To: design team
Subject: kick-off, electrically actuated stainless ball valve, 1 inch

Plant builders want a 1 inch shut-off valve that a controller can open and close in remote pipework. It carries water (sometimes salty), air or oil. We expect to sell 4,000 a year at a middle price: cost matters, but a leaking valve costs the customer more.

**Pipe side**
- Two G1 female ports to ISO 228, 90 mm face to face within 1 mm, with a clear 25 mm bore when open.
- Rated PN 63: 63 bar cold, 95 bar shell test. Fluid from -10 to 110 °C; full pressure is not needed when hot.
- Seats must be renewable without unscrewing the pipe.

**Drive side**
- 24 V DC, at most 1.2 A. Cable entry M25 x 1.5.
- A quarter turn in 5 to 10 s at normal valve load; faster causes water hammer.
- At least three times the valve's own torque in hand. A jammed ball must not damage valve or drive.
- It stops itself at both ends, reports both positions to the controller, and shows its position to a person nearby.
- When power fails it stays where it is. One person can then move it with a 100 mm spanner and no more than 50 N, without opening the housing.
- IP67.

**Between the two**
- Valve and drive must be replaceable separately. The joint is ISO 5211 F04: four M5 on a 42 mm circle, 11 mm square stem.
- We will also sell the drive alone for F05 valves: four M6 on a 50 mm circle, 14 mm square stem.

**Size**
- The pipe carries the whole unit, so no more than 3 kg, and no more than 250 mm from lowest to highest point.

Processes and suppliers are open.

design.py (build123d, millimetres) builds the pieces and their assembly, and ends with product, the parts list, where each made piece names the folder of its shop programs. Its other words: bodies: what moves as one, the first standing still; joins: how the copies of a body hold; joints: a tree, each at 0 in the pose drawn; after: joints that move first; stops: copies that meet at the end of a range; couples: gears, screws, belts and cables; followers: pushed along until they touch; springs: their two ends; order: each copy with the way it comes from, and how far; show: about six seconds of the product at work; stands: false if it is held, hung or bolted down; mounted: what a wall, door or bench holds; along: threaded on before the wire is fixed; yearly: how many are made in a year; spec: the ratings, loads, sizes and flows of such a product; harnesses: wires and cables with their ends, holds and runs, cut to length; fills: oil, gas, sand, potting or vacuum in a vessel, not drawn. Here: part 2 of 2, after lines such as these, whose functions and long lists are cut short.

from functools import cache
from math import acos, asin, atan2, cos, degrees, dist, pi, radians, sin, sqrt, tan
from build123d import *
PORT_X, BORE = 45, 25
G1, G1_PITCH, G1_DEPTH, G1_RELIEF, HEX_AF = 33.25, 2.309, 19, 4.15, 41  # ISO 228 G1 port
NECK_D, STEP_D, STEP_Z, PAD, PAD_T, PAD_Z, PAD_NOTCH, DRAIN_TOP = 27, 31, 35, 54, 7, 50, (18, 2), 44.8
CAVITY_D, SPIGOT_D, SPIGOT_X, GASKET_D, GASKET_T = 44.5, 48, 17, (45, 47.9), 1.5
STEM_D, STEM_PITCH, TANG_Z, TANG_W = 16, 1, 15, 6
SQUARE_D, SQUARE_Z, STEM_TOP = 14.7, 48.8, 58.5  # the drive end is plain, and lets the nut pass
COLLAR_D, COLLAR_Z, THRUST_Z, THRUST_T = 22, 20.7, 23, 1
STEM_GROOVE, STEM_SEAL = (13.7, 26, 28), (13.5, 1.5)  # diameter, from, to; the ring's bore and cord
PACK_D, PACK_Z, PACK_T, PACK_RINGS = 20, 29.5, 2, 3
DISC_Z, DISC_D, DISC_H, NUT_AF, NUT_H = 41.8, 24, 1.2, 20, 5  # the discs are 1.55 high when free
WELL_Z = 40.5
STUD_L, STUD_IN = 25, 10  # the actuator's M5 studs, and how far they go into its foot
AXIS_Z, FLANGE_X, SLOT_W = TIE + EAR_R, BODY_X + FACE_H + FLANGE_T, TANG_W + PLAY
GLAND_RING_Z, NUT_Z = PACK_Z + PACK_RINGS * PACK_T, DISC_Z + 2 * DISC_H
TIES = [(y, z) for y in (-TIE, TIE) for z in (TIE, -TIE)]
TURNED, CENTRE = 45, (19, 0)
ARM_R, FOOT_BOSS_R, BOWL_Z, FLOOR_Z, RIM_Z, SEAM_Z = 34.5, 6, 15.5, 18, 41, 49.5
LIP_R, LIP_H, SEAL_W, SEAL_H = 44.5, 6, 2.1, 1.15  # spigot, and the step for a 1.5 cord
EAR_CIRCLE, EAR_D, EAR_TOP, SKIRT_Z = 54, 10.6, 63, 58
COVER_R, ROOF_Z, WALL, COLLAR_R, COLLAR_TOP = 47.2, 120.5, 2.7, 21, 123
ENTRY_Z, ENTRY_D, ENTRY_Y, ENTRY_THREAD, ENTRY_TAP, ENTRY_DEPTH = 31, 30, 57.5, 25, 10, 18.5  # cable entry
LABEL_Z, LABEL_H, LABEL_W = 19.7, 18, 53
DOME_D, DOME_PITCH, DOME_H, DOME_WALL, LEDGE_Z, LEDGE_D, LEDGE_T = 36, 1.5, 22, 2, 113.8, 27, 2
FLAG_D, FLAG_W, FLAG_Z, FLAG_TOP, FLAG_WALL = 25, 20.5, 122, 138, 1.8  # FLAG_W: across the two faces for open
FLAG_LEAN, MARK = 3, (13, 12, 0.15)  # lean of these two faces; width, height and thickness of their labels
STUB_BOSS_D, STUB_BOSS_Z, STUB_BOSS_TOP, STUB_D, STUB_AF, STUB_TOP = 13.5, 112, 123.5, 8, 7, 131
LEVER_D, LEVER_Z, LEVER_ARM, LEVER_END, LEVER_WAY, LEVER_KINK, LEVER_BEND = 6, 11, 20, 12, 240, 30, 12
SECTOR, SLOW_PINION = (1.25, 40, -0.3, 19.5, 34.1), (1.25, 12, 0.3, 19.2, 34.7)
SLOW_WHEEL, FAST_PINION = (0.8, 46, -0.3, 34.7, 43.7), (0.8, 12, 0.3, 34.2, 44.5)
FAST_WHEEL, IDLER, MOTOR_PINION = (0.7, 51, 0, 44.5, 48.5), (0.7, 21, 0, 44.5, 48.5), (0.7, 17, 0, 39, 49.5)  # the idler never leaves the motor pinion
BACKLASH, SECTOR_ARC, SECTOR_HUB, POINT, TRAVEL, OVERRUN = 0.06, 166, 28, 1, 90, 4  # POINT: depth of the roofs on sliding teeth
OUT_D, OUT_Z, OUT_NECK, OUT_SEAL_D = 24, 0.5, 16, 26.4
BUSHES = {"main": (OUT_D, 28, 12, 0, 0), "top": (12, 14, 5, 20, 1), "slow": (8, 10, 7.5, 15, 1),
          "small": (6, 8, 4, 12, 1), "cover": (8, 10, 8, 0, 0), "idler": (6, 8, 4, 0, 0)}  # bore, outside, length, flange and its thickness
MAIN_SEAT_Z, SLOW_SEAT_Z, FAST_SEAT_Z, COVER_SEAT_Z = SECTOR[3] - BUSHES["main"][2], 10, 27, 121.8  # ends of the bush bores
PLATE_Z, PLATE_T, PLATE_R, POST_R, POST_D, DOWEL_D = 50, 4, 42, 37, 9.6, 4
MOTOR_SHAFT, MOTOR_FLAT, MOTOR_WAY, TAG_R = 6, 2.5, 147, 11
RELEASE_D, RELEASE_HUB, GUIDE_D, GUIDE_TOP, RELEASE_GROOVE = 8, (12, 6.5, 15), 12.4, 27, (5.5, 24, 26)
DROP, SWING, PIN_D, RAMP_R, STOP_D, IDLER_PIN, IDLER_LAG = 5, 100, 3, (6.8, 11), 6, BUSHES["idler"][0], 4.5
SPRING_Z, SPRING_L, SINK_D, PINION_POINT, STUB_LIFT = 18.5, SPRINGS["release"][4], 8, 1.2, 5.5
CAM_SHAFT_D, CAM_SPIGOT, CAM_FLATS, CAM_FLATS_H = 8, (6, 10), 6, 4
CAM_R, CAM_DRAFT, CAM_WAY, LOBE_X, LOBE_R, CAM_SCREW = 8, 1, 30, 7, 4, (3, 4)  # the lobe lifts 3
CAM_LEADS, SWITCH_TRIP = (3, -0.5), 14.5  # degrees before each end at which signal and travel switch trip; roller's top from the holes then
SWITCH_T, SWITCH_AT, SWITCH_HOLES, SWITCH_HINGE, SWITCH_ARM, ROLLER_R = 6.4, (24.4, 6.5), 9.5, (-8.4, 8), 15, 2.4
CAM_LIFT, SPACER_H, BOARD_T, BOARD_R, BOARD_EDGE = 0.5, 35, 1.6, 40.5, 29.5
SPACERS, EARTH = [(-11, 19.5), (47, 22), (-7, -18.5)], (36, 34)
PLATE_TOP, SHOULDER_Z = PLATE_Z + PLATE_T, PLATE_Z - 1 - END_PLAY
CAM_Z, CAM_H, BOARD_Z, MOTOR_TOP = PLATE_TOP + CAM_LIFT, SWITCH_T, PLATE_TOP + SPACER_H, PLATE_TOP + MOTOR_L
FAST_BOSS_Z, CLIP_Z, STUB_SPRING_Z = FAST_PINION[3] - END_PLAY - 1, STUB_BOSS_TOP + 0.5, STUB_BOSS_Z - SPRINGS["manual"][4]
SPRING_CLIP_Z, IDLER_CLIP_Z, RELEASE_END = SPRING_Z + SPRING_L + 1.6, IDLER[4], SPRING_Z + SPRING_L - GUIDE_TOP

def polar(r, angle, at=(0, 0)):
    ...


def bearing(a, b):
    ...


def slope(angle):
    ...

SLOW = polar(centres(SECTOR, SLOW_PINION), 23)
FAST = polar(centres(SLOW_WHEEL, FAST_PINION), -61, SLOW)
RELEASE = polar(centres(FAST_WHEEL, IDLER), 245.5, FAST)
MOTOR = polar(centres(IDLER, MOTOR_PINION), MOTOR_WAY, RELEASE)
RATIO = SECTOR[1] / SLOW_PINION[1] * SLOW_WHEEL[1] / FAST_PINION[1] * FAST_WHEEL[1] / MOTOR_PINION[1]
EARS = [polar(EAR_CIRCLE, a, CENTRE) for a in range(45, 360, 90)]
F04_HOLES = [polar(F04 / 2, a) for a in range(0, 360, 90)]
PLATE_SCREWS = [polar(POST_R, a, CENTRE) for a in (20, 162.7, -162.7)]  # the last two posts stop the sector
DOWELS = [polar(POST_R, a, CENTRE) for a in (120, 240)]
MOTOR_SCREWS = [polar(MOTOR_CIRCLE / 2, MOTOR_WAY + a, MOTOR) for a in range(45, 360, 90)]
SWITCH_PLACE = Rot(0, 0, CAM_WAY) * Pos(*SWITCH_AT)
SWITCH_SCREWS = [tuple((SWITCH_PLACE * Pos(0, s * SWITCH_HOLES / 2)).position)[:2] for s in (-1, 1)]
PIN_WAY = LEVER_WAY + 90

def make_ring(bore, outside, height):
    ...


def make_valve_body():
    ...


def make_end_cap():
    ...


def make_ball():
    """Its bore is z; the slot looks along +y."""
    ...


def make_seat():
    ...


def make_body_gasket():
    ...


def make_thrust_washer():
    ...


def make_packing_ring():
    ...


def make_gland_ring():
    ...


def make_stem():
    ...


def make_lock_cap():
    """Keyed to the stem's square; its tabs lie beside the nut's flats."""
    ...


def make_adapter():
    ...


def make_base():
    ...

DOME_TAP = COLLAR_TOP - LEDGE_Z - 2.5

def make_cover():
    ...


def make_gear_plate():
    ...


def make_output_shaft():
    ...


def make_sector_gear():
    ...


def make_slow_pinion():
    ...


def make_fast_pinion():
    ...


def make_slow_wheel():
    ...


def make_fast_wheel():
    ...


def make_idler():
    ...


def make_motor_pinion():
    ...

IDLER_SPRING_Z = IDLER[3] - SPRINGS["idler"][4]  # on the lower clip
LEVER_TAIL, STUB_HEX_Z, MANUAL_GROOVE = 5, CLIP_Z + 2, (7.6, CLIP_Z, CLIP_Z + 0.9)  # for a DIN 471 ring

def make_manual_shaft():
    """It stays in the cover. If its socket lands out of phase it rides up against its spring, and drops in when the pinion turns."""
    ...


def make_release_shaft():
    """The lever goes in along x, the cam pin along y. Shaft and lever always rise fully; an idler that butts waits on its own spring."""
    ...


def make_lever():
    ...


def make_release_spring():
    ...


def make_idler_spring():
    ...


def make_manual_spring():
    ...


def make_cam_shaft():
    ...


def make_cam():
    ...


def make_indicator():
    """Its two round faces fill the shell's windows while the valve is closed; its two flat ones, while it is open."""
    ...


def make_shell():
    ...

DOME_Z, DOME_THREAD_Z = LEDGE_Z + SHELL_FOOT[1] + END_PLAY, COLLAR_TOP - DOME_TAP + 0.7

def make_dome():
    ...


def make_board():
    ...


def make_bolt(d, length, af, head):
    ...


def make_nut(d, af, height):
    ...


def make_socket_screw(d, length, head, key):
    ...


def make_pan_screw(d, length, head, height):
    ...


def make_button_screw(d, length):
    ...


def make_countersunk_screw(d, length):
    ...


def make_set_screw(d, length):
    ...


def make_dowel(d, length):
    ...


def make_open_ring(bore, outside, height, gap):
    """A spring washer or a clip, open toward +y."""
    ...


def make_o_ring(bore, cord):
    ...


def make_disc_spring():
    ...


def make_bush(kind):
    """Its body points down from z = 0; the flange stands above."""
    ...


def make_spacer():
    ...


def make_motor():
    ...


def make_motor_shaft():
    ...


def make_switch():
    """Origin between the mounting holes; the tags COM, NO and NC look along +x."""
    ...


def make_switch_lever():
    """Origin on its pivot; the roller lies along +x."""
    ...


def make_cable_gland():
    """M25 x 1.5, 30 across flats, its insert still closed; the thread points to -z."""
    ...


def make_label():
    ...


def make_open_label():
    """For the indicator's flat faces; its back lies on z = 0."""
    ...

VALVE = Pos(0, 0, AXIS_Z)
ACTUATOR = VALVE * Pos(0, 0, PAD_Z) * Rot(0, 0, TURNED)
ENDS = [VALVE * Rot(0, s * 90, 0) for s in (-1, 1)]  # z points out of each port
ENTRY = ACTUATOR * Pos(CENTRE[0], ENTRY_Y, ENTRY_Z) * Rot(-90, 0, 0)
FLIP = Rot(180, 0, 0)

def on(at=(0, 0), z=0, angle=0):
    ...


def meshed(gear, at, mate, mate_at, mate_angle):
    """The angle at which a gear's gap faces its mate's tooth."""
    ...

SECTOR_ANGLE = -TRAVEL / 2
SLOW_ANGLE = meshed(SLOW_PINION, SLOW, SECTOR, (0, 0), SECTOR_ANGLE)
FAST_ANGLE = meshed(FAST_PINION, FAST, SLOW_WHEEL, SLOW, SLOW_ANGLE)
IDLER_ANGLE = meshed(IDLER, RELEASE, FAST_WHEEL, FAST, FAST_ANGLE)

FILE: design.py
MOTOR_ANGLE = meshed(MOTOR_PINION, MOTOR, IDLER, RELEASE, IDLER_ANGLE)
SWITCHES = [ACTUATOR * SWITCH_PLACE * Pos(0, 0, PLATE_TOP + k * SWITCH_T) for k in range(4)]  # closed signal and travel, open signal and travel
PIVOT = (SWITCH_AT[0] + SWITCH_HINGE[0], SWITCH_AT[1] + SWITCH_HINGE[1])
REACH = ROLLER_R - (1.5 - CAM_LIFT) * slope(CAM_DRAFT)  # from a cam's outline at its foot to the roller's centre


def corner(a, b, opposite):
    """The angle between the sides a and b of a triangle."""
    return degrees(acos((a ** 2 + b ** 2 - opposite ** 2) / (2 * a * b)))


def lever_angle(centre, r):
    """Of a switch's lever, with its roller on that circle of the cam."""
    return bearing(PIVOT, centre) + corner(dist(PIVOT, centre), SWITCH_ARM, r + REACH)


TRIP = corner(SWITCH_AT[0] - SWITCH_TRIP + ROLLER_R, LOBE_X, LOBE_R + REACH)  # from lobe to roller when a switch trips
CAM_ANGLES = [TRIP - lead for lead in CAM_LEADS] + [lead - TRIP - TRAVEL for lead in CAM_LEADS]
CAMS = [on(z=CAM_Z + k * CAM_H, angle=CAM_WAY + angle) for k, angle in enumerate(CAM_ANGLES)]
LEVER_FREE, LEVER_FULL = lever_angle((0, 0), CAM_R), lever_angle((LOBE_X, 0), LOBE_R)
LEVER_ANGLES = [lever_angle(polar(LOBE_X, angle), LOBE_R) for angle in CAM_ANGLES[:2]] + [LEVER_FREE] * 2
LEVERS = [switch * Location(SWITCH_HINGE, angle) for switch, angle in zip(SWITCHES, LEVER_ANGLES)]
MARK_Z = (FLAG_Z + FLAG_TOP) / 2
MARKS = [on(z=MARK_Z, angle=angle) * Pos(0, FLAG_W / 2 - (MARK_Z - FLAG_Z) * slope(FLAG_LEAN), 0) * Rot(FLAG_LEAN - 90, 0, 0)
         for angle in (0, 180)]  # z points out of the indicator's flat faces

if __name__ == "__main__":
    cap, seat, gasket, packing, disc = make_end_cap(), make_seat(), make_body_gasket(), make_packing_ring(), make_disc_spring()
    tie_bolt, tie_nut, tie_washer = make_bolt(8, 65, 13, 5.3), make_nut(8, 13, 6.8), make_open_ring(8.2, 14.8, 2, 0.6)
    pad_stud, pad_nut, pad_washer, pad_lock = make_dowel(5, STUD_L), make_nut(5, 8, 4.7), make_ring(5.3, 10, 1), make_open_ring(5.1, 9.2, 1.2, 0.5)
    cover_screw, plate_screw, dowel = make_socket_screw(5, 22, 8.5, 4), make_socket_screw(4, 12, 7, 3), make_dowel(DOWEL_D, 12)
    small_bush, motor_screw = make_bush("small"), make_countersunk_screw(3, 8)
    cam, set_screw, switch, switch_lever = make_cam(), make_set_screw(*CAM_SCREW), make_switch(), make_switch_lever()
    switch_screw, spacer, board_screw = make_socket_screw(2, 30, 3.8, 1.5), make_spacer(), make_pan_screw(3, 6, 5.6, 2.4)
    open_label = make_open_label()
    assembly = Compound(children=[
        VALVE * make_valve_body(),  # Valve body
        *[end * cap for end in ENDS],  # End cap
        *[end * seat for end in ENDS],  # Seat
        *[end * Pos(0, 0, SPIGOT_X - GASKET_T) * gasket for end in ENDS],  # Body gasket
        VALVE * Rot(90, 0, 0) * make_ball(),  # Ball
        VALVE * make_stem(),  # Stem
        VALVE * Pos(0, 0, THRUST_Z) * make_thrust_washer(),  # Thrust washer
        VALVE * Pos(0, 0, sum(STEM_GROOVE[1:]) / 2) * make_o_ring(*STEM_SEAL),  # Stem seal
        *[VALVE * Pos(0, 0, PACK_Z + k * PACK_T) * packing for k in range(PACK_RINGS)],  # Packing ring
        VALVE * Pos(0, 0, GLAND_RING_Z) * make_gland_ring(),  # Gland ring
        *[VALVE * place * disc for place in (Pos(0, 0, DISC_Z), Pos(0, 0, NUT_Z) * FLIP)],  # Disc spring
        VALVE * Pos(0, 0, NUT_Z) * make_nut(STEM_D, NUT_AF, NUT_H),  # Stem nut
        VALVE * Pos(0, 0, NUT_Z + NUT_H) * make_lock_cap(),  # Lock cap
        *[ENDS[1] * Pos(*at, FLANGE_X) * tie_bolt for at in TIES],  # Tie bolt
        *[ENDS[0] * Pos(*at, FLANGE_X) * tie_washer for at in TIES],  # Tie washer
        *[ENDS[0] * Pos(*at, FLANGE_X + 2) * tie_nut for at in TIES],  # Tie nut
        *[on(at, -PAD_T) * FLIP * pad_washer for at in F04_HOLES],  # Pad washer
        *[on(at, -PAD_T - 1) * FLIP * pad_lock for at in F04_HOLES],  # Pad lock washer
        *[on(at, -PAD_T - 2.2, -TURNED) * FLIP * pad_nut for at in F04_HOLES],  # Pad nut
        *[on(at, STUD_IN - STUD_L) * pad_stud for at in F04_HOLES],  # Pad stud
        on(angle=-TURNED) * make_adapter(),  # Adapter
        on() * make_base(),  # Base
        on(z=SECTOR[3]) * make_bush("main"),  # Main bush
        on(z=MAIN_SEAT_Z - SEAL_W / 2) * make_o_ring(OUT_D, 1.5),  # Output seal
        on(SLOW, FLOOR_Z) * make_bush("slow"),  # Slow bush
        *[place * small_bush for place in (on(FAST, FAST_BOSS_Z), on(FAST, PLATE_Z) * FLIP, on(SLOW, PLATE_Z) * FLIP)],  # Small bush
        on(z=PLATE_Z) * FLIP * make_bush("top"),  # Top bush
        on(angle=SECTOR_ANGLE) * make_output_shaft(),  # Output shaft
        on(z=SECTOR[3], angle=SECTOR_ANGLE) * make_sector_gear(),  # Sector gear
        on(SLOW, 0, SLOW_ANGLE) * make_slow_pinion(),  # Slow pinion
        on(SLOW, SLOW_WHEEL[3], SLOW_ANGLE) * make_slow_wheel(),  # Slow wheel
        on(FAST, 0, FAST_ANGLE) * make_fast_pinion(),  # Fast pinion
        on(FAST, FAST_WHEEL[3], FAST_ANGLE) * make_fast_wheel(),  # Fast wheel
        on(RELEASE, IDLER[3], IDLER_ANGLE) * make_idler(),  # Idler
        on(RELEASE, IDLER[4]) * make_bush("idler"),  # Idler bush
        on(RELEASE, IDLER_SPRING_Z) * make_idler_spring(),  # Idler spring
        on(RELEASE, 0, LEVER_WAY) * make_release_shaft(),  # Release shaft
        on(RELEASE, LEVER_Z, LEVER_WAY) * make_lever(),  # Lever
        on(RELEASE, LEVER_Z, PIN_WAY) * Rot(0, 90, 0) * Pos(0, 0, -RELEASE_HUB[0] / 2) * make_dowel(PIN_D, 16),  # Cam pin
        on(RELEASE, sum(RELEASE_GROOVE[1:]) / 2) * make_o_ring(RELEASE_GROOVE[0], 1.5),  # Release seal
        on(RELEASE, SPRING_Z) * make_release_spring(),  # Release spring
        on(RELEASE, SPRING_Z + SPRING_L) * make_ring(8.4, 16, 1.6),  # Spring washer
        on(RELEASE, SPRING_CLIP_Z, 180) * make_open_ring(6, 12, 0.7, 5.3),  # Clip
        on(RELEASE, IDLER_CLIP_Z, 180) * make_open_ring(5, 11, 0.7, 4.1),  # Idler clip
        on(z=PLATE_Z) * make_gear_plate(),  # Gear plate
        *[on(at, PLATE_TOP - 12) * dowel for at in DOWELS],  # Dowel
        *[on(at, PLATE_TOP) * plate_screw for at in PLATE_SCREWS],  # Plate screw
        on(MOTOR, PLATE_TOP) * make_motor(),  # Gear motor
        on(MOTOR, PLATE_TOP, MOTOR_ANGLE) * make_motor_shaft(),  # Motor shaft
        on(MOTOR, MOTOR_PINION[3], MOTOR_ANGLE) * make_motor_pinion(),  # Motor pinion
        *[on(at, PLATE_Z) * FLIP * motor_screw for at in MOTOR_SCREWS],  # Motor screw
        on() * make_cam_shaft(),  # Cam shaft
        *[place * cam for place in CAMS],  # Cam
        *[place * Pos(-CAM_SHAFT_D / 2 - CAM_SCREW[1], 0, CAM_H / 2) * Rot(0, -90, 0) * set_screw for place in CAMS],  # Set screw
        *[place * switch for place in SWITCHES],  # Limit switch
        *[place * switch_lever for place in LEVERS],  # Switch lever
        *[on(at, PLATE_TOP + 4 * SWITCH_T) * switch_screw for at in SWITCH_SCREWS],  # Switch screw
        *[on(at, PLATE_TOP) * spacer for at in SPACERS],  # Board spacer
        on(z=BOARD_Z) * make_board(),  # Board
        *[on(at, BOARD_Z + BOARD_T) * board_screw for at in SPACERS],  # Board screw
        on(EARTH, PLATE_TOP) * make_ring(4.3, 8, 0.5),  # Earth washer
        on(EARTH, PLATE_TOP + 0.5) * make_pan_screw(4, 6, 8, 3.1),  # Earth screw
        *[mark * open_label for mark in MARKS],  # Open label
        on() * make_indicator(),  # Indicator
        on(z=FLAG_TOP) * make_button_screw(4, 8),  # Indicator screw
        on(FAST, 0, FAST_ANGLE) * make_manual_shaft(),  # Manual shaft
        on(FAST, STUB_SPRING_Z) * make_manual_spring(),  # Manual spring
        on(CENTRE, SEAM_Z + SEAL_H / 2) * make_o_ring(2 * LIP_R, 1.5),  # Cover seal
        on() * make_cover(),  # Cover
        on(FAST, STUB_BOSS_Z) * FLIP * make_bush("cover"),  # Cover bush
        on(FAST, COVER_SEAT_Z - 0.9) * make_o_ring(STUB_D, 1.2),  # Manual seal
        on(FAST, STUB_BOSS_TOP) * make_ring(8.1, 12, 0.5),  # Manual washer
        on(FAST, CLIP_Z) * make_open_ring(MANUAL_GROOVE[0], 11, 0.8, 1.2),  # Circlip
        *[on(at, EAR_TOP) * cover_screw for at in EARS],  # Cover screw
        on() * make_shell(),  # Shell
        on(z=COLLAR_TOP - SEAL_H / 2) * make_o_ring(DOME_D, 1.5),  # Dome seal
        on() * make_dome(),  # Dome
        ENTRY * make_ring(ENTRY_THREAD, 34, 2),  # Gland washer
        ENTRY * Pos(0, 0, 2) * make_cable_gland(),  # Cable gland
        on(CENTRE, LABEL_Z) * make_label(),  # Label
    ])


def made(name, material, finish, **more):
    return {name: {"folder": name.lower().replace(" ", "_"), "material": material, "finish": finish, **more}}


def bought(name, what, finish="stainless steel", **more):
    return {name: {"bought": what, "finish": finish, **more}}


def seal(name, bore, cord, rubber="NBR"):
    return bought(name, f"ORING {bore:g}x{cord:g}", "black rubber", material=f"rubber {rubber}")


def bush(name, kind):
    bore, outside, length, flange, _ = BUSHES[kind]
    return bought(name, f"{'flanged ' * bool(flange)}plain bearing bush {bore} x {outside} x {length}", "bronze", material="phosphor bronze")


def thread(male, d, pitch, z0, z1, at=(0, 0)):
    return {"male": male, "d": d, "pitch": pitch, "from": [*at, z0], "to": [*at, z1]}


def spot(place, *offset):
    return [round(v, 3) for v in (place * Pos(*offset or (0, 0, 0))).position]


def way(place, *direction):
    return [round(b - a, 3) for a, b in zip(spot(place), spot(place, *direction))]


def copies(name, count):
    return [f"{name}-{k + 1}" for k in range(count)]


def hinge(name, at, **more):
    return {"name": name, "type": "hinge", "on": "frame", "moves": name, "at": spot(at), "axis": UP, **more}


def mesh(follows, drive, gear, driver, between):
    return {"follows": follows, "drive": drive, "ratio": -driver[1] / gear[1], "between": between}


def put(names, side, travel=120):
    return {"put": [n if n[-1].isdigit() or n[0] == "@" else f"{n}-1" for n in ([names] if isinstance(names, str) else names)],
            **({"from": side, "travel": travel} if side else {})}


def group(name, side, *parts, travel=150):
    return [{"group": name, "steps": list(parts)}, put(f"@{name}", side, travel)]


UP, DOWN, LEFT, RIGHT = [0, 0, 1], [0, 0, -1], [-1, 0, 0], [1, 0, 0]
STAINLESS, GEAR_STEEL, RED = "stainless steel 316", "case-hardening steel 16MnCr5", "#b5221b paint"
MOTOR_NAME, SWITCH_NAME = "DC gear motor 37 mm 24 V 26 W 1.6 Nm, 85 rpm idle, with thermal protector", "subminiature roller lever microswitch SPDT 5 A"
MOTOR_END, TAGS = on(MOTOR, MOTOR_TOP + 2), {"COM": 8, "NO": 0, "NC": -8}
SWITCH_WIRES = [("END1_C", 2, "COM", "brown"), ("END1_NC", 2, "NC", "brown"), ("END2_C", 4, "COM", "blue"), ("END2_NC", 4, "NC", "blue"),
                ("SHUT_C", 1, "COM", "white"), ("SHUT_NO", 1, "NO", "white"), ("OPEN_C", 3, "COM", "yellow"), ("OPEN_NO", 3, "NO", "yellow")]


def switch_end(k):
    tags = {tag: TAGS[tag] for _, switch, tag, _ in SWITCH_WIRES if switch == k}
    return {"on": f"Limit switch-{k}", "by": "solder", "at": spot(SWITCHES[k - 1], 6.4, sum(tags.values()) / 2, SWITCH_T / 2), "out": way(SWITCHES[k - 1], 1, 0, 0),
            "pins": {tag: spot(SWITCHES[k - 1], 6.4, y, SWITCH_T / 2) for tag, y in tags.items()}}


product = {
    "name": "Motorised three-piece ball valve G1, 24 V",
    "yearly": 4000,
    "pieces": {
        **made("Valve body", STAINLESS, "stainless steel"),
        **made("End cap", STAINLESS, "stainless steel", threads=[thread(False, G1, G1_PITCH, PORT_X, PORT_X - G1_DEPTH)]),
        **made("Ball", STAINLESS, "polished stainless steel"),
        **made("Stem", STAINLESS, "stainless steel", threads=[thread(True, STEM_D, STEM_PITCH, SQUARE_Z, WELL_Z)]),  # cold-drawn bar, 350 MPa yield
        **made("Seat", "PTFE", "white plastic"), **made("Body gasket", "PTFE", "white plastic"),
        **made("Thrust washer", "PTFE", "white plastic"), **made("Packing ring", "PTFE", "white plastic"),
        **made("Gland ring", STAINLESS, "stainless steel"), **made("Lock cap", "stainless steel 304", "stainless steel"),
        **made("Adapter", "stainless steel 304", "stainless steel"),
        **made("Base", "aluminium A380", RED),
        **made("Cover", "aluminium A380", RED, threads=[thread(False, DOME_D, DOME_PITCH, COLLAR_TOP, COLLAR_TOP - DOME_TAP)]),
        **made("Gear plate", "mild steel S235", "zinc steel"), **made("Output shaft", "alloy steel 42CrMo4", "blackened steel"),
        **made("Sector gear", GEAR_STEEL, "blackened steel"), **made("Slow pinion", GEAR_STEEL, "blackened steel"),
        **made("Slow wheel", GEAR_STEEL, "blackened steel"), **made("Fast pinion", GEAR_STEEL, "blackened steel"),
        **made("Fast wheel", GEAR_STEEL, "blackened steel"), **made("Motor pinion", GEAR_STEEL, "blackened steel"),
        **made("Idler", GEAR_STEEL, "blackened steel"), **made("Release shaft", "stainless steel 303", "stainless steel"),
        **made("Lever", "mild steel S235", "chrome"), **made("Release spring", "stainless steel 304", "stainless steel"),
        **made("Idler spring", "stainless steel 304", "stainless steel"), **made("Manual spring", "stainless steel 304", "stainless steel"),
        **made("Manual shaft", "stainless steel 303", "stainless steel"), **made("Cam shaft", "stainless steel 303", "stainless steel"),
        **made("Cam", "zinc", "zinc"), **made("Indicator", "ABS", "#a81c24 plastic"), **made("Shell", "ABS", "#e3c02c plastic"),
        **made("Dome", "PC", "clear", threads=[thread(True, DOME_D, DOME_PITCH, DOME_THREAD_Z, COLLAR_TOP)]),
        **made("Board", "FR4", "green"),
        **bought("Tie bolt", "hexagon bolt ISO 4014 M8 x 65", material="stainless steel 304", threads=[thread(True, 8, 1.25, -43, -65)]),
        **bought("Tie nut", "ISO4032 M8", material="stainless steel 304"),
        **bought("Tie washer", "spring lock washer DIN 127 M8", material="stainless spring steel 301"),
        **bought("Pad stud", f"stud DIN 976 M5 x {STUD_L}", material="stainless steel 304", threads=[thread(True, 5, 0.8, STUD_L, 0)]),
        **bought("Pad nut", "ISO4032 M5", material="stainless steel 304"), **bought("Pad washer", "ISO7089 M5", material="stainless steel 304"),
        **bought("Pad lock washer", "spring lock washer DIN 127 M5", material="stainless spring steel 301"),
        **bought("Disc spring", "disc spring 24 x 16.3 x 1", material="stainless spring steel 301"),
        **bought("Stem nut", f"thin lock nut M16 x 1, {NUT_AF} across flats", material="stainless steel 304", threads=[thread(False, STEM_D, STEM_PITCH, 0, NUT_H)]),
        **seal("Stem seal", *STEM_SEAL, "FKM"), **seal("Output seal", OUT_D, 1.5), **seal("Release seal", RELEASE_GROOVE[0], 1.5),
        **seal("Cover seal", 2 * LIP_R, 1.5), **seal("Manual seal", STUB_D, 1.2),
        **bought("Dome seal", f"ORING {DOME_D}x1.5", "white rubber", material="silicone"),
        **bush("Main bush", "main"), **bush("Top bush", "top"), **bush("Slow bush", "slow"), **bush("Small bush", "small"),
        **bush("Cover bush", "cover"), **bush("Idler bush", "idler"),
        **bought("Cam pin", "ISO2338 3x16", material="stainless steel 304"), **bought("Dowel", "ISO2338 4x12"),
        **bought("Spring washer", "ISO7089 M8"), **bought("Manual washer", "shim washer 8 x 12 x 0.5", material="stainless steel 304"),
        **bought("Clip", "DIN6799 6", material="stainless spring steel 301"), **bought("Idler clip", "DIN6799 5"),
        **bought("Circlip", "circlip DIN 471 8", material="stainless spring steel 301", flexible=True),
        **bought("Plate screw", "ISO4762 M4x12"), **bought("Motor screw", "ISO10642 M3x8"), **bought("Set screw", "ISO4026 M3x4"),
        **bought("Switch screw", "ISO4762 M2x30"), **bought("Board screw", "ISO7045 M3x6"), **bought("Earth screw", "ISO7045 M4x6"),
        **bought("Earth washer", "serrated lock washer DIN 6798 M4", material="stainless spring steel 301"), **bought("Indicator screw", "ISO7380 M4x8"),
        **bought("Cover screw", "ISO4762 M5x22", material="stainless steel 304"),
        **bought("Gear motor", MOTOR_NAME, "zinc steel", material="steel", grams=200,
                 threads=[thread(False, 3, 0.5, 0, 6, (x - MOTOR[0], y - MOTOR[1])) for x, y in MOTOR_SCREWS]),
        **bought("Motor shaft", MOTOR_NAME, "steel", material="steel", grams=5),
        **bought("Limit switch", SWITCH_NAME, "black plastic", material="PBT-GF30 V0", grams=1.6),
        **bought("Switch lever", SWITCH_NAME, material="stainless steel 304", grams=0.3),
        **bought("Board spacer", f"hexagon spacer M3 x {SPACER_H} male-female", "brass", material="brass C360",
                 threads=[thread(True, 3, 0.5, 0, -6), thread(False, 3, 0.5, SPACER_H, SPACER_H - 8)]),
        **bought("Cable gland", "cable gland M25 x 1.5 IP68 with blanking insert", "#bdb6b4 plastic", material="PA6", grams=16,
                 threads=[thread(True, ENTRY_THREAD, 1.5, 0, -10)]),
        **bought("Gland washer", "sealing washer M25", "black rubber", material="rubber NBR"),
        **bought("Label", "self-adhesive polyester rating label 56 x 18", "#dcdcdc plastic", material="PET"),
        **bought("Open label", f"self-adhesive polyester label {MARK[0]} x {MARK[1]}, printed OPEN", "white plastic", material="PET"),
    },
    "bodies": {
        "frame": [],
        "valve": ["Ball-1", "Stem-1", "Stem seal-1", *copies("Disc spring", 2), "Stem nut-1", "Lock cap-1", "Adapter-1", "Output shaft-1", "Sector gear-1",
                  "Cam shaft-1", *copies("Cam", 4), *copies("Set screw", 4), "Indicator-1", *copies("Open label", 2), "Indicator screw-1"],
        "slow": ["Slow pinion-1", "Slow wheel-1"],
        "manual": ["Fast pinion-1", "Fast wheel-1"],
        "stub": ["Manual shaft-1", "Circlip-1"],
        "idler": ["Idler-1", "Idler bush-1"],
        "motor": ["Motor shaft-1", "Motor pinion-1"],
        "release": ["Spring washer-1"],
        "lever": ["Release shaft-1", "Lever-1", "Cam pin-1", "Release seal-1", "Clip-1", "Idler clip-1"],
        **{f"switch {k}": [f"Switch lever-{k}"] for k in range(1, 5)},
    },
    "joins": [
        *[[a, b, "press"] for a, b in (  # bushes and pins get their interference from their catalogue limits; drawn at nominal size
            ("Cam shaft-1", "Output shaft-1"), ("Cam pin-1", "Release shaft-1"), ("Main bush-1", "Base-1"), ("Slow bush-1", "Base-1"),
            ("Small bush-1", "Base-1"), ("Small bush-2", "Gear plate-1"), ("Small bush-3", "Gear plate-1"), ("Top bush-1", "Gear plate-1"),
            ("Cover bush-1", "Cover-1"), ("Idler bush-1", "Idler-1"), ("Dowel-1", "Base-1"), ("Dowel-2", "Base-1"))],
        *[[a, b, "glue"] for a, b in (  # hexagons and a flat carry the torque; retaining compound keeps the wheels in place
            ("Sector gear-1", "Output shaft-1"), ("Slow wheel-1", "Slow pinion-1"), ("Fast wheel-1", "Fast pinion-1"), ("Motor pinion-1", "Motor shaft-1"))],
        *[[name, "Indicator-1", "glue"] for name in copies("Open label", 2)],
        ["Label-1", "Base-1", "glue"],  # the screws inside the housing also get threadlocker, not listed as joins
    ],
    "joints": [
        hinge("motor", on(MOTOR, PLATE_TOP), range=[-OVERRUN * RATIO, (TRAVEL + OVERRUN) * RATIO]),
        hinge("release", on(RELEASE, FLOOR_Z), type="slide", range=[-RELEASE_END, 0]),  # with "lever": one shaft that turns and slides
        hinge("idler", on(RELEASE, IDLER[3]), on="release"),
        hinge("manual", on(FAST, PLATE_Z)), hinge("slow", on(SLOW, PLATE_Z)),
        hinge("stub", on(FAST, STUB_BOSS_Z), type="slide", on="manual", range=[0, STUB_LIFT]),
        hinge("valve", on(z=FLOOR_Z), range=[-OVERRUN, TRAVEL + OVERRUN]),
        hinge("lever", on(RELEASE, FLOOR_Z), on="release", range=[0, SWING], holds_by=["Cam pin-1", "Base-1"]),
        *[hinge(f"switch {k + 1}", LEVERS[k] * Pos(0, 0, 3), range=[LEVER_FREE - angle - 1, LEVER_FULL - angle + 1])
          for k, angle in enumerate(LEVER_ANGLES)],  # the part of each lever's travel that the cams use
    ],
    "stops": [{"joint": "valve", "at": at, "between": ["Sector gear-1", "Base-1"]} for at in (-OVERRUN, TRAVEL + OVERRUN)]
    + [{"joint": "lever", "at": at, "between": ["Lever-1", "Base-1"]} for at in (0, SWING)]
    + [{"joint": "release", "at": -RELEASE_END, "between": ["Spring washer-1", "Base-1"]},
       {"joint": "stub", "at": 0, "between": ["Circlip-1", "Manual washer-1"]}, {"joint": "stub", "at": STUB_LIFT, "between": ["Manual shaft-1", "Cover bush-1"]}],
    "couples": [
        mesh("idler", "motor", IDLER, MOTOR_PINION, ["Idler-1", "Motor pinion-1"]),
        mesh("manual", "idler", FAST_WHEEL, IDLER, ["Fast wheel-1", "Idler-1"]),
        mesh("slow", "manual", SLOW_WHEEL, FAST_PINION, ["Slow wheel-1", "Fast pinion-1"]),
        mesh("valve", "slow", SECTOR, SLOW_PINION, ["Sector gear-1", "Slow pinion-1"]),
    ],
    "followers": [
        {"joint": "release", "between": ["Cam pin-1", "Base-1"], "toward": 1},
        *[{"joint": f"switch {k}", "between": [f"Switch lever-{k}", f"Cam-{k}"], "toward": -1} for k in range(1, 5)],
    ],
    "springs": [
        {"copy": "Release spring-1", "from": ["frame", spot(on(RELEASE, SPRING_Z))], "to": ["release", spot(on(RELEASE, SPRING_Z + SPRING_L))]},
        {"copy": "Idler spring-1", "from": ["lever", spot(on(RELEASE, IDLER_SPRING_Z))], "to": ["idler", spot(on(RELEASE, IDLER[3]))]},
        {"copy": "Manual spring-1", "from": ["stub", spot(on(FAST, STUB_SPRING_Z))], "to": ["frame", spot(on(FAST, STUB_BOSS_Z))]},
    ],
    "fills": [{"in": "Base-1", "of": "lithium grease", "litres": 0.015}],  # on teeth, bushes, seals and the lever's ramp
    "order": [
        put("Valve body", None),
        {"group": "stem", "steps": [put("Stem", None), put("Thrust washer", UP), put("Stem seal", UP)]},
        {"put": ["@stem"], "path": [[0, 0, -37], [60, 0, 0]]},
        *[put(name, UP) for name in (*copies("Packing ring", 3), "Gland ring", *copies("Disc spring", 2), "Stem nut", "Lock cap")],
        put("Ball", RIGHT),
        *[put(f"{name}-{k}", side) for name in ("Seat", "Body gasket", "End cap") for k, side in ((1, LEFT), (2, RIGHT))],
        put(copies("Tie bolt", 4), RIGHT), put(copies("Tie washer", 4), LEFT), put(copies("Tie nut", 4), LEFT), put("Adapter", UP),
        *group(
            "actuator", UP,
            put("Base", None), put("Output seal", UP), put(["Main bush", "Slow bush", "Small bush-1", *copies("Dowel", 2)], UP),
            *group("release", DOWN, put("Release shaft", None), put("Release seal", UP), put("Lever", way(on(angle=LEVER_WAY), 1, 0, 0)),
                   put("Cam pin", way(on(angle=PIN_WAY), 1, 0, 0))),
            put("Release spring", UP), put("Spring washer", UP),
            {"put": ["Clip-1"], "path": [way(ACTUATOR, 0, 10, 0), [0, 0, 60]]}, put("Idler spring", UP),
            *group("idler", UP, put("Idler", None), put("Idler bush", UP)),
            {"put": ["Idler clip-1"], "path": [way(ACTUATOR, 0, 10, 0), [0, 0, 60]]},
            *group("output", UP, put("Output shaft", None), put("Sector gear", UP), put("Cam shaft", UP)),
            *group("slow", UP, put("Slow pinion", None), put("Slow wheel", UP)),
            *group("fast", UP, put("Fast pinion", None), put("Fast wheel", UP)),
            *group("plate", UP, put("Gear plate", None), put(["Top bush", "Small bush-2", "Small bush-3"], DOWN), put(["Gear motor", "Motor shaft"], UP),
                   put(copies("Motor screw", 4), DOWN), put("Motor pinion", DOWN)),
            put(copies("Plate screw", 3), UP), put("Earth washer", UP), put("Earth screw", UP),
            *[step for k, place in enumerate(CAMS, 1) for step in group(f"cam {k}", UP, put(f"Cam-{k}", None), put(f"Set screw-{k}", way(place, -1, 0, 0)))],
            *[{"put": [f"Limit switch-{k}", f"Switch lever-{k}"], "path": [way(SWITCHES[0], 3, 0, 0), [0, 0, 120]]} for k in range(1, 5)],
            put(copies("Switch screw", 2), UP), put(copies("Board spacer", 3), UP), put("Board", UP), put(copies("Board screw", 3), UP),
            *group("indicator", UP, put("Indicator", None), *[put(f"Open label-{k}", way(mark, 0, 0, 1)) for k, mark in enumerate(MARKS, 1)]),
            put("Indicator screw", UP), put("Cover seal", UP),
            *group("cover", UP, put("Cover", None), put("Manual seal", DOWN), put("Cover bush", DOWN), put("Manual spring", DOWN), put("Manual shaft", DOWN),
                   put("Manual washer", UP), put("Circlip", UP), put("Shell", UP), put("Dome seal", UP), put("Dome", UP)),
            put(copies("Cover screw", 4), UP), put(copies("Pad stud", 4), DOWN),
            *group("gland", way(ENTRY, 0, 0, 1), put("Cable gland", None), put("Gland washer", way(ENTRY, 0, 0, -1))),
            put("Label", way(ACTUATOR, -1, 0, 0))),
        *[{"put": [f"{name}-{k}"], "path": [[0, 0, -drop], [0, side * 40, 0]]}
          for name, drop in (("Pad washer", 8.2), ("Pad lock washer", 7.2), ("Pad nut", 6)) for k, side in enumerate((1, 1, -1, -1), 1)],
    ],
    "harnesses": [
        {"name": "Motor leads", "after": "Board screw-1",
         "ends": {"plug": {"board": "Board-1", "ref": "J2"},
                  "motor": {"on": "Gear motor-1", "by": "solder", "at": spot(MOTOR_END, 5, 6, 0), "out": way(MOTOR_END, 0.5, 1, 0),
                            "pins": {"A": spot(MOTOR_END, -TAG_R, 1.4, 0), "B": spot(MOTOR_END, TAG_R, 1.4, 0)}}},
         "runs": [["plug", 38, "motor"]],
         "wires": [["MA", "plug.1", "motor.A", "AWG24 red", 1], ["MB", "plug.2", "motor.B", "AWG24 black", 1]]},
        {"name": "Switch leads", "after": "Switch screw-1",  # soldered while the stack stands free, plugged in once the board is on
         "ends": {"plug": {"board": "Board-1", "ref": "J3", "after": "Board screw-1"}, **{f"s{k}": switch_end(k) for k in range(1, 5)}},
         "holds": {"tie": {"tie": "Board spacer-2", "at": spot(ACTUATOR, 44.5, 26.5, BOARD_Z - 11), "along": DOWN, "after": "Board screw-1"}},
         "runs": [["plug", 56, spot(ACTUATOR, 35, 31, BOARD_Z + 19), spot(ACTUATOR, 40.5, 33, BOARD_Z + 2), "tie"],
                  *[["tie", length, f"s{k}"] for k, length in enumerate((38, 32, 30, 28), 1)]],
         "wires": [[net, f"plug.{pin}", f"s{k}.{tag}", f"AWG26 {colour}", 0.1] for pin, (net, k, tag, colour) in enumerate(SWITCH_WIRES, 1)]},
    ],
    "show": [{"move": {"motor": TRAVEL * RATIO}, "seconds": 2.5, "steady": True}, {"move": {"motor": 0}, "seconds": 2.5, "steady": True},
             {"move": {"lever": SWING}, "seconds": 0.7}, {"move": {"lever": 0}, "seconds": 0.7}],
    "spec": {
        "volts": 24, "watts": 26, "ip": 67, "size": [None, None, 226], "grams": 2700,
        "mates": [["End cap-1", "G1 port"], ["End cap-2", "G1 port"], ["Valve body-1", "F04 valve top", spot(ACTUATOR), UP], ["Base-1", "F04 actuator"]],
        "work": [{"drive": "motor", "by": "motor", "out": "valve", "travel": TRAVEL, "newtons": 40000, "rated": 1600}],
        "loads": [{"in": "Valve body-1", "bar": 63}, {"joint": "valve", "newton_metres": 40}],
        "flows": [{"of": "water", "bar": 63, "in": spot(ENDS[0], 0, 0, PORT_X - 3), "out": spot(ENDS[1], 0, 0, PORT_X - 3),
                   "open": {"motor": TRAVEL * RATIO}, "shut": {"motor": 0}, "bore": BORE}],
    },
    "stands": False,
    "mounted": copies("End cap", 2),  # the pipe carries it
}
